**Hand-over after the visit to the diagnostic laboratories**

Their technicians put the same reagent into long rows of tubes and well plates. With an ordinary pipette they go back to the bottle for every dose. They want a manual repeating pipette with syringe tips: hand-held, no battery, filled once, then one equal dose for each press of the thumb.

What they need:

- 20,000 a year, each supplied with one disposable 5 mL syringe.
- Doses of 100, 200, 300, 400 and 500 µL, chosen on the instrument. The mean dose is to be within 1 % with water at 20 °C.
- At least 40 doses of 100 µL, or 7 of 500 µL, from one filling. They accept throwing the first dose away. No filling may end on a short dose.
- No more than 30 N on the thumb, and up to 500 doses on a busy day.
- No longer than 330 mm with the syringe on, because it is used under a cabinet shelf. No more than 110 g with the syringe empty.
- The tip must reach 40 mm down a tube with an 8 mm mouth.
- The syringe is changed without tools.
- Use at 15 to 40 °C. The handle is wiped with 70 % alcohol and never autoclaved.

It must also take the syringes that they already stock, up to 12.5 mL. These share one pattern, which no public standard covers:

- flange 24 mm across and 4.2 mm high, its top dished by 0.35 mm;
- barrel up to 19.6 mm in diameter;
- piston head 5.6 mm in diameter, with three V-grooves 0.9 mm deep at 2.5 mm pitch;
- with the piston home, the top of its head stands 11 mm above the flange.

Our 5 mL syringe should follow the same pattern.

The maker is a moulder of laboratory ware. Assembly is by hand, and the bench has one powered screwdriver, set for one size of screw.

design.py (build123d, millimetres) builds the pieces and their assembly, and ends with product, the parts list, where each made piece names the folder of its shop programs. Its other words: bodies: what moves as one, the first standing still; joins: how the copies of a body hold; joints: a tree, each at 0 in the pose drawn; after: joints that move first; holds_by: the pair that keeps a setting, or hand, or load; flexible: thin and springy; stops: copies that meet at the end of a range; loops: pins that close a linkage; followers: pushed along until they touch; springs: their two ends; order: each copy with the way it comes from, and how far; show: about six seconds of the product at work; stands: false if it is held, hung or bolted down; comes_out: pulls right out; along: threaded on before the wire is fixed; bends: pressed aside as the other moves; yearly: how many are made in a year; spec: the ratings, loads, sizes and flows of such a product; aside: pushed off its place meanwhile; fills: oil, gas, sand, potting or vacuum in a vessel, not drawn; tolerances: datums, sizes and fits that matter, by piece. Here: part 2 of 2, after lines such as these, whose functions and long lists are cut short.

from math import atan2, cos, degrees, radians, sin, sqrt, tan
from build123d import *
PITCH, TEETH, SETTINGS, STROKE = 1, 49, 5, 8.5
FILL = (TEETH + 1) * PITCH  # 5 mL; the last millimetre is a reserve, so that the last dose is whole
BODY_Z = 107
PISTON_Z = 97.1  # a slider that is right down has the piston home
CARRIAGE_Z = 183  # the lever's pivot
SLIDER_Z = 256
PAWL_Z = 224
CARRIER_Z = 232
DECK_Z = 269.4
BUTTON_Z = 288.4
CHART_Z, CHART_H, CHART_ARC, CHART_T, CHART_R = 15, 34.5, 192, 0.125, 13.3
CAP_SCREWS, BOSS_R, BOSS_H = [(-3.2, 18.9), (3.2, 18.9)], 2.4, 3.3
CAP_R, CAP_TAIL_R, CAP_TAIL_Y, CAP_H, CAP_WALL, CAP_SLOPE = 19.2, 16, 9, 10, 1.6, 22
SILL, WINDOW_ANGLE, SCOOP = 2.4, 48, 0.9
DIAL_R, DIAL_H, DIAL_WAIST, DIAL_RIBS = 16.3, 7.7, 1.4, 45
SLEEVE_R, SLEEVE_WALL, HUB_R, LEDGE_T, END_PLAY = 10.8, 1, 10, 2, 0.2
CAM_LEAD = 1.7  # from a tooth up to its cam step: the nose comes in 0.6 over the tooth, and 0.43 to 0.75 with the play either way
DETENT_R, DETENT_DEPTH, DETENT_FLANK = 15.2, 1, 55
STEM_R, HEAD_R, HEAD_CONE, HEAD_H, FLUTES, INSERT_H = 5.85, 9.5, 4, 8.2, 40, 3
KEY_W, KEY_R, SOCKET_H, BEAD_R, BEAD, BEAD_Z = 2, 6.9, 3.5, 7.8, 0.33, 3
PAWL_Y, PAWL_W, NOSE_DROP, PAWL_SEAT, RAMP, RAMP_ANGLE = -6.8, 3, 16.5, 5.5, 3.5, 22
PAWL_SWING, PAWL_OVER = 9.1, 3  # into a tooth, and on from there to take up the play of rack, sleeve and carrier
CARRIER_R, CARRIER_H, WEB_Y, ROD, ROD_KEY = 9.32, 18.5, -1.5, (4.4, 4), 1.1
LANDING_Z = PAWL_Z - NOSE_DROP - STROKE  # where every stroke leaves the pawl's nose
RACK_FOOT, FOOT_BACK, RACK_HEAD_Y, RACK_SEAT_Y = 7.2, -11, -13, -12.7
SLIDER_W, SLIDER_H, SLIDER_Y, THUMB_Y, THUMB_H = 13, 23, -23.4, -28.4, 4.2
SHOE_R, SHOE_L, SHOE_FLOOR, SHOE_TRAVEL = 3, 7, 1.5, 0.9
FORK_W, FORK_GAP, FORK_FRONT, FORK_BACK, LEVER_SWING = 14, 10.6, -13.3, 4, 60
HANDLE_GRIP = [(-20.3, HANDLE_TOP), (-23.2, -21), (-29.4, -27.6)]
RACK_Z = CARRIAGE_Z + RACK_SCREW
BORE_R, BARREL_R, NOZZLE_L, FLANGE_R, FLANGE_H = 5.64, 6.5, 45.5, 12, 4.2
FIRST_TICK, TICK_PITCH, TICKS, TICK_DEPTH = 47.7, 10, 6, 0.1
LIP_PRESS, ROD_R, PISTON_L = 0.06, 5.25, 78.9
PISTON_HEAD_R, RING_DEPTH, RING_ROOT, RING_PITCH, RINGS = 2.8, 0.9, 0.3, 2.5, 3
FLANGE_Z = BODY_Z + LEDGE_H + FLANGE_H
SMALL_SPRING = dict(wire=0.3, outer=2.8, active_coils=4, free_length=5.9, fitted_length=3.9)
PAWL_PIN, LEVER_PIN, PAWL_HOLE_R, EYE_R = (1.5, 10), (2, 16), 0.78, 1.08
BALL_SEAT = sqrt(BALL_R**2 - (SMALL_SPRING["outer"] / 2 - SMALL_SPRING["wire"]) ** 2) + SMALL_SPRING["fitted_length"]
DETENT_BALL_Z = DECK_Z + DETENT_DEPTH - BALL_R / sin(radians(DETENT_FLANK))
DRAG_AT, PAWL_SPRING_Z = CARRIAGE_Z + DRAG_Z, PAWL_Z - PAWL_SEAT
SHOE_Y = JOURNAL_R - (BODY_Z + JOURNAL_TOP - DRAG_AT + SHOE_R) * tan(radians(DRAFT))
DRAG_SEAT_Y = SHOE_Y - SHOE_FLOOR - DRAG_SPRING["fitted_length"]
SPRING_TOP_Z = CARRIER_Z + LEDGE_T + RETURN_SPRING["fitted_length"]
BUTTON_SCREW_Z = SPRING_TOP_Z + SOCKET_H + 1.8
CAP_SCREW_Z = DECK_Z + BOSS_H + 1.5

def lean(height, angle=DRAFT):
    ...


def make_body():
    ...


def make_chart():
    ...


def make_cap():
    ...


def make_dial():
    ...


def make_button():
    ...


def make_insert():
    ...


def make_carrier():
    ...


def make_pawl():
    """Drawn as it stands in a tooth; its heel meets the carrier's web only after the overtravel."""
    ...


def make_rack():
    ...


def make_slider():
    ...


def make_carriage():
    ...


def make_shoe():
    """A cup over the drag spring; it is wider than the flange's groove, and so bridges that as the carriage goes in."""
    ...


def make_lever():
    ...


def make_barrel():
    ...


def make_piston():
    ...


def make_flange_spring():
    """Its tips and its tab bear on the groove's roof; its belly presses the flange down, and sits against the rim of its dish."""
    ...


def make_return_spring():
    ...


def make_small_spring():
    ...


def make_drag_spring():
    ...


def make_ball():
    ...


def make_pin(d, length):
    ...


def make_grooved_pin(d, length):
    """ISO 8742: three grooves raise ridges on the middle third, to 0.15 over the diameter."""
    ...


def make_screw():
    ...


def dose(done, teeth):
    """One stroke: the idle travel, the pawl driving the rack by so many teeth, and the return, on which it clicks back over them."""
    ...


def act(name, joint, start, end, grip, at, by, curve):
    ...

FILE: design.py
if __name__ == "__main__":
    screw, small_spring = make_screw(), make_small_spring()
    to_front = Rot(90, 0, 0)
    assembly = Compound(children=[
        Pos(0, 0, BODY_Z) * make_body(),  # Body-1
        Pos(0, 0, BODY_Z + CHART_Z) * make_chart(),  # Volume chart-1
        Pos(0, 0, FLANGE_Z) * make_flange_spring(),  # Flange spring-1
        Pos(0, 0, DECK_Z) * make_cap(),  # Head cap-1
        Pos(0, 0, DECK_Z) * make_dial(),  # Dial-1
        Pos(0, 0, BUTTON_Z) * make_button(),  # Button-1
        Pos(0, 0, BUTTON_Z + HEAD_H) * make_insert(),  # Button insert-1
        Pos(0, 0, CARRIER_Z) * make_carrier(),  # Pawl carrier-1
        Pos(0, PAWL_Y, PAWL_Z) * Rot(PAWL_SWING, 0, 0) * make_pawl(),  # Pawl-1
        Pos(-PAWL_PIN[1] / 2, PAWL_Y, PAWL_Z) * Rot(0, 90, 0) * make_pin(*PAWL_PIN),  # Pawl pin-1
        Pos(0, 0, CARRIER_Z + LEDGE_T) * make_return_spring(),  # Return spring-1
        Pos(0, 0, RACK_Z) * make_rack(),  # Rack-1
        Pos(0, 0, SLIDER_Z) * make_slider(),  # Fill slider-1
        Pos(0, 0, CARRIAGE_Z) * make_carriage(),  # Carriage-1
        Pos(0, 0, CARRIAGE_Z) * make_lever(),  # Locking lever-1
        Pos(-LEVER_PIN[1] / 2, 0, CARRIAGE_Z) * Rot(0, 90, 0) * make_grooved_pin(*LEVER_PIN),  # Lever pin-1
        Pos(0, SHOE_Y, DRAG_AT) * to_front * make_shoe(),  # Drag shoe-1
        Pos(0, SHOE_Y - SHOE_FLOOR, DRAG_AT) * to_front * make_drag_spring(),  # Drag spring-1
        Pos(0, DETENT_R, DETENT_BALL_Z) * make_ball(),  # Ball-1
        Pos(0, DETENT_R, DETENT_BALL_Z - BALL_SEAT) * small_spring,  # Small spring-1
        Pos(0, WEB_Y, PAWL_SPRING_Z) * to_front * small_spring,  # Small spring-2
        *[Pos(x, y, CAP_SCREW_Z) * screw for x, y in CAP_SCREWS],  # Screw
        Pos(0, 0, BUTTON_SCREW_Z) * screw,  # Screw-3
        Pos(0, RACK_SEAT_Y, RACK_Z) * to_front * screw,  # Screw-4
        Pos(0, 0, 0) * make_barrel(),  # Syringe barrel-1
        Pos(0, 0, PISTON_Z) * Rot(0, 0, 40) * make_piston(),  # Syringe piston-1
    ])

WHITE, BLUE = "#f0efeb plastic", "#7dbde6 plastic"
SHORT_FILL, OPEN = TEETH % SETTINGS * PITCH, {"fill": -FILL, "lever": LEVER_SWING}
SLIDER_AT, LEVER_AT, BARREL_AT = [0, THUMB_Y + 2, SLIDER_Z], [0, HANDLE_GRIP[2][0], CARRIAGE_Z + HANDLE_GRIP[2][1] - 2], [0, -BARREL_R, PISTON_Z - 10]
DRAG = [["Drag shoe-1", "Body-1"], ["Rack-1", "Body-1"], "Drag spring-1"]
CLICK, SEAT, LIP = [["Locking lever-1", "Carriage-1"]], [["Flange spring-1", "Syringe barrel-1"]], ["Syringe piston-1", "Syringe barrel-1"]
product = {
    "name": "Manual repeating pipette with 5 mL syringe tip",
    "yearly": 20000,
    "pieces": {
        "Body": {"folder": "body", "material": "ABS", "finish": WHITE},
        "Volume chart": {"folder": "chart", "material": "PET", "finish": "#5fa9d3 plastic"},
        "Flange spring": {"folder": "flange_spring", "material": "stainless spring steel 301", "finish": "stainless steel", "flexible": True},
        "Head cap": {"folder": "cap", "material": "ABS", "finish": WHITE},
        "Dial": {"folder": "dial", "material": "acetal (POM)", "finish": BLUE},
        "Button": {"folder": "button", "material": "acetal (POM)", "finish": WHITE},
        "Button insert": {"folder": "insert", "material": "acetal (POM)", "finish": BLUE},
        "Pawl carrier": {"folder": "carrier", "material": "PBT-GF30", "finish": "black plastic"},
        "Pawl": {"folder": "pawl", "material": "stainless steel 420", "finish": "stainless steel"},
        "Return spring": {"folder": "return_spring", "material": "stainless steel 304", "finish": "stainless steel"},
        "Small spring": {"folder": "small_spring", "material": "stainless steel 304", "finish": "stainless steel"},
        "Rack": {"folder": "rack", "material": "PPS-GF40", "finish": "black plastic"},
        "Fill slider": {"folder": "slider", "material": "acetal (POM)", "finish": BLUE},
        "Carriage": {"folder": "carriage", "material": "acetal (POM)", "finish": "dark grey plastic"},
        "Drag shoe": {"folder": "shoe", "material": "acetal (POM)", "finish": "dark grey plastic"},
        "Drag spring": {"folder": "drag_spring", "material": "stainless steel 304", "finish": "stainless steel"},
        "Locking lever": {"folder": "lever", "material": "acetal (POM)", "finish": BLUE, "flexible": True},  # only the fork's two cheeks give, by 0.8
        "Syringe barrel": {"folder": "barrel", "material": "PP medical", "finish": "clear"},
        "Syringe piston": {"folder": "piston", "material": "HDPE", "finish": WHITE},
        "Pawl pin": {"bought": "ISO2338 1.5x10", "material": "stainless steel 304"},  # a slip fit, shut in by the dial's sleeve
        "Lever pin": {"bought": "centre-grooved pin ISO 8742 2 x 16", "material": "stainless steel 304"},
        "Ball": {"bought": "BALL 3", "material": "stainless steel 420"},
        "Screw": {"bought": "TAPPING 2.2x8", "material": "stainless steel 304"},
    },
    "bodies": {
        "frame": ["Body-1"],
        "dial": ["Dial-1"],
        "plunger": ["Button-1", "Button insert-1", "Pawl carrier-1", "Pawl pin-1", "Screw-3", "Small spring-2"],
        "pawl": ["Pawl-1"],
        "carriage": ["Carriage-1", "Rack-1", "Fill slider-1", "Lever pin-1", "Screw-4", "Drag spring-1"],
        "lever": ["Locking lever-1"],
        "detent": ["Ball-1"],
        "drag": ["Drag shoe-1"],
        "barrel": ["Syringe barrel-1"],
        "piston": ["Syringe piston-1"],
    },
    "joins": [
        ["Volume chart-1", "Body-1", "glue"],
        ["Flange spring-1", "Body-1", "snap"],
        ["Head cap-1", "Body-1", "press"],
        ["Button insert-1", "Button-1", "snap"],
        ["Fill slider-1", "Rack-1", "snap"],
        ["Lever pin-1", "Carriage-1", "press"],
    ],
    "joints": [
        {"name": "dial", "type": "hinge", "on": "frame", "moves": "dial", "at": [0, 0, DECK_Z], "axis": [0, 0, 1], "after": {"fill": -SHORT_FILL - PITCH}, "holds_by": ["Ball-1", "Dial-1"]},
        {"name": "detent", "type": "slide", "on": "frame", "moves": "detent", "at": [0, DETENT_R, DETENT_BALL_Z], "axis": [0, 0, 1], "range": [-0.8, 0]},
        {"name": "press", "type": "slide", "on": "frame", "moves": "plunger", "at": [0, 0, DECK_Z], "axis": [0, 0, -1], "range": [0, STROKE]},
        {"name": "pawl", "type": "hinge", "on": "plunger", "moves": "pawl", "at": [0, PAWL_Y, PAWL_Z], "axis": [-1, 0, 0], "range": [0, PAWL_SWING + PAWL_OVER]},
        {"name": "fill", "type": "slide", "on": "frame", "moves": "carriage", "at": [0, 0, DRAG_AT], "axis": [0, 0, 1], "range": [-FILL, 0], "holds_by": ["Drag shoe-1", "Body-1"]},
        {"name": "drag", "type": "slide", "on": "carriage", "moves": "drag", "at": [0, SHOE_Y, DRAG_AT], "axis": [0, 1, 0], "range": [-SHOE_TRAVEL, 0.1]},
        {"name": "lever", "type": "hinge", "on": "carriage", "moves": "lever", "at": [0, 0, CARRIAGE_Z], "axis": [-1, 0, 0], "range": [0, LEVER_SWING],
         "after": {"fill": -FILL}, "holds_by": ["Locking lever-1", "Carriage-1"]},
        {"name": "syringe", "type": "slide", "on": "frame", "moves": "barrel", "at": [0, 0, FLANGE_Z], "axis": [0, -1, 0], "range": [0, 20],
         "after": OPEN, "comes_out": True, "holds_by": ["Flange spring-1", "Syringe barrel-1"]},
        # The piston rides with the carriage only while its head is in the jaws, and leaves with the barrel
        {"name": "piston", "type": "slide", "on": "carriage", "moves": "piston", "at": [0, 0, PISTON_Z + PISTON_L - RING_PITCH], "axis": [0, -1, 0], "range": [0, 20],
         "after": OPEN, "comes_out": True, "holds_by": LIP},
    ],
    "stops": [
        {"joint": "press", "at": 0, "between": ["Pawl carrier-1", "Dial-1"]},
        {"joint": "press", "at": STROKE, "between": ["Button-1", "Dial-1"]},
        {"joint": "fill", "at": 0, "between": ["Carriage-1", "Dial-1"]},
        {"joint": "fill", "at": -FILL, "between": ["Fill slider-1", "Body-1"]},
        {"joint": "lever", "at": 0, "between": ["Locking lever-1", "Syringe piston-1"]},
        {"joint": "lever", "at": LEVER_SWING, "between": ["Locking lever-1", "Rack-1"]},
        {"joint": "syringe", "at": 0, "between": ["Syringe barrel-1", "Body-1"]},
    ],
    "followers": [
        {"joint": "detent", "between": ["Ball-1", "Dial-1"], "toward": 1},
        {"joint": "pawl", "between": ["Pawl-1", "Dial-1", "Rack-1"], "toward": 1},
        {"joint": "drag", "between": ["Drag shoe-1", "Body-1"], "toward": 1},
    ],
    "loops": [{"between": ["barrel", "piston"], "at": [0, 0, PISTON_Z + 0.5], "axis": [1, 0, 0], "type": "slot", "along": [0, 0, 1]}],
    "bends": [*CLICK, *SEAT],
    "springs": [
        {"copy": "Return spring-1", "from": ["dial", [0, 0, CARRIER_Z + LEDGE_T]], "to": ["plunger", [0, 0, SPRING_TOP_Z]]},
        {"copy": "Small spring-1", "from": ["frame", [0, DETENT_R, DETENT_BALL_Z - BALL_SEAT]], "to": ["detent", [0, DETENT_R, DETENT_BALL_Z - BALL_SEAT + SMALL_SPRING["fitted_length"]]]},
        {"copy": "Drag spring-1", "from": ["carriage", [0, DRAG_SEAT_Y, DRAG_AT]], "to": ["drag", [0, SHOE_Y - SHOE_FLOOR, DRAG_AT]]},
        {"copy": "Small spring-2", "from": ["plunger", [0, WEB_Y, PAWL_SPRING_Z]], "to": ["pawl", [0, WEB_Y - SMALL_SPRING["fitted_length"], PAWL_SPRING_Z]]},
    ],
    # The bore sets the dose, so its core is corrected against weighed doses; dial, button and carrier time the pawl, within 0.25 in all
    "tolerances": {
        "Syringe barrel": {"features": [{"at": [0, BORE_R, FIRST_TICK + 25], "size": [-0.02, 0.02]}]},
        "Syringe piston": {"features": [{"at": [0, BORE_R + LIP_PRESS, 0.2], "size": [-0.05, 0.05]}]},
        "Dial": {"datums": [[0, STEM_R, CARRIER_Z + LEDGE_T - DECK_Z]], "features": [{"at": [0, SLEEVE_WALL / 2 - SLEEVE_R, LANDING_Z + PITCH + CAM_LEAD - DECK_Z], "place": 0.08}]},
        "Button": {"datums": [[0, STEM_R - 1, CARRIER_Z + LEDGE_T + STROKE - BUTTON_Z]], "features": [{"at": [0, ROD[1] / 2 - 0.3, SPRING_TOP_Z + SOCKET_H - BUTTON_Z], "place": 0.07}]},
        "Pawl carrier": {"datums": [[0, ROD[1] / 2 - 0.3, SPRING_TOP_Z + SOCKET_H - CARRIER_Z]], "features": [{"at": [PAWL_W, PAWL_Y, PAWL_Z - CARRIER_Z], "position": 0.16}]},
    },
    "order": [
        {"put": ["Carriage-1"]},
        {"put": ["Rack-1"], "from": [0, -1, 0], "travel": 10},
        {"put": ["Screw-4"], "from": [0, -1, 0], "travel": 12},
        {"put": ["Locking lever-1"], "from": [0, 0, -1], "travel": 25},
        {"put": ["Lever pin-1"], "from": [1, 0, 0], "travel": 20},
        {"put": ["Drag spring-1"], "from": [0, 1, 0], "travel": 15},
        {"put": ["Drag shoe-1"], "from": [0, 1, 0], "travel": 12},
        {"put": ["Body-1"], "from": [0, 0, 1], "travel": 160, "aside": {"Drag shoe-1": [0, -SHOE_TRAVEL, 0]}},  # the track itself presses the shoe in
        {"put": ["Fill slider-1"], "from": [0, -1, 0], "travel": 15},
        {"put": ["Small spring-1"], "from": [0, 0, 1], "travel": 15},
        {"put": ["Ball-1"], "from": [0, 0, 1], "travel": 10},
        {"group": "carrier", "steps": [
            {"put": ["Pawl carrier-1"]},
            {"put": ["Small spring-2"], "from": [0, -1, 0], "travel": 12},
            {"put": ["Pawl-1"], "from": [0, -1, 0], "travel": 12},
            {"put": ["Pawl pin-1"], "from": [1, 0, 0], "travel": 15}]},
        {"group": "drive", "steps": [
            {"put": ["Dial-1"]},
            {"put": ["@carrier"], "from": [0, 0, -1], "travel": 70},
            {"put": ["Return spring-1"], "from": [0, 0, 1], "travel": 50},
            {"put": ["Head cap-1"], "from": [0, 0, 1], "travel": 15},
            {"put": ["Button-1"], "from": [0, 0, 1], "travel": 45},
            {"put": ["Screw-3"], "from": [0, 0, 1], "travel": 40},
            {"put": ["Button insert-1"], "from": [0, 0, 1], "travel": 10}]},
        {"put": ["@drive"], "from": [0, 0, 1], "travel": 80},
        {"put": ["Screw-1", "Screw-2"], "from": [0, 0, 1], "travel": 35},
        {"put": ["Flange spring-1"], "from": [0, -1, 0], "travel": 30},
        {"put": ["Volume chart-1"], "from": [0, 1, 0], "travel": 20},
        {"group": "syringe", "steps": [
            {"put": ["Syringe barrel-1"]},
            {"put": ["Syringe piston-1"], "from": [0, 0, 1], "travel": 25}]},
        # It goes in with its piston home, the slider down and the lever open, and is filled afterward
        {"put": ["@syringe"], "from": [0, -1, 0], "travel": 45},
    ],
    "show": [
        *dose(0, 1),
        {"move": {"fill": -FILL}, "seconds": 0.8},
        {"move": {"lever": LEVER_SWING}, "seconds": 0.4}, {"move": {"lever": 0}, "seconds": 0.4},
        {"move": {"dial": -360 / SETTINGS}, "seconds": 0.4},
        {"move": {"fill": -SHORT_FILL}, "seconds": 1},
        *dose(SHORT_FILL, SETTINGS), *dose(SHORT_FILL + SETTINGS, SETTINGS),
    ],
    "fills": [{"in": "Syringe barrel-1", "of": "water", "litres": 0.005}],
    "stands": False,
    "spec": {
        "size": [42, 59, 299.6], "grams": 90,
        "wetted": ["Syringe barrel-1", "Syringe piston-1"], "meets": ["water", "ethanol"], "range_c": [15, 40],
        "flows": [{"of": "water", "bar": 1, "in": [0, 0, FIRST_TICK + 20], "out": [0, 0, 1], "bore": 1.2}],
        "loads": [{"joint": "press", "newtons": 30}, {"joint": "fill", "newtons": 20}, {"joint": "lever", "newtons": 15}],
        "acts": [
            act("lower the slider", "fill", 0, -FILL, "Fill slider-1", SLIDER_AT, DRAG, [[0, 4], [-1, 3.3], [0.2 - FILL, 3.7], [-FILL, 6]]),
            act("lift the locking lever", "lever", 0, LEVER_SWING, "Locking lever-1", LEVER_AT, CLICK, [[0, 2], [3, 4.4], [6, 0.9], [22, 0.9], [32, 0.2], [52, -0.1], [LEVER_SWING, 0.1]]),
            act("push the syringe in", "syringe", 20, 0, "Syringe barrel-1", BARREL_AT, SEAT, [[20, 0.1], [11.5, 0.2], [6, 9], [5, 7], [1, 7], [0.2, 2], [0, 9]]),
            act("shut the locking lever", "lever", LEVER_SWING, 0, "Locking lever-1", LEVER_AT, CLICK, [[LEVER_SWING, 0.1], [55, 0.1], [48, 0.4], [32, 0.2], [22, 2.7], [18, 0.9], [5, 0.9], [2, -1], [0, 4]]),
            act("volume dial", "dial", 0, 360 / SETTINGS, "Dial-1", [0, lean(DIAL_H - SILL - 1, CAP_SLOPE) - DIAL_R, DECK_Z + DIAL_H - 1], [["Ball-1", "Dial-1"], "Small spring-1", "Return spring-1"],
                [[0, 15], [2, 55], [6, 28], [66, 28], [69, -5], [72, 15]]),
            act("fill", "fill", -FILL, 0, "Fill slider-1", SLIDER_AT, [*DRAG, LIP, "suction"], [[-FILL, 11], [1 - FILL, 9.5], [-0.2, 9], [0, 12]]),
            act("dispense one dose", "press", 0, STROKE, "Button insert-1", [0, 0, BUTTON_Z + HEAD_H + INSERT_H], ["Return spring-1", "Small spring-2", "piston lip and rack drag, through the pawl", "back pressure"],
                [[0, 6.6], [STROKE - PITCH, 10.6], [STROKE - PITCH + 0.2, 19], [STROKE - 0.1, 19.5], [STROKE, 25]]),
            act("empty the syringe", "fill", 0, -FILL, "Fill slider-1", SLIDER_AT, [*DRAG, LIP, "back pressure"], [[0, 10], [-1, 8.5], [0.2 - FILL, 9], [-FILL, 12]]),
            act("take the syringe out", "syringe", 0, 20, "Syringe barrel-1", [0, BARREL_R, PISTON_Z + 3], SEAT, [[0, 10], [0.8, 14], [1.2, 8], [5, 8], [6, 5.5], [11.5, 0.1], [20, 0.1]]),
        ],
    },
}
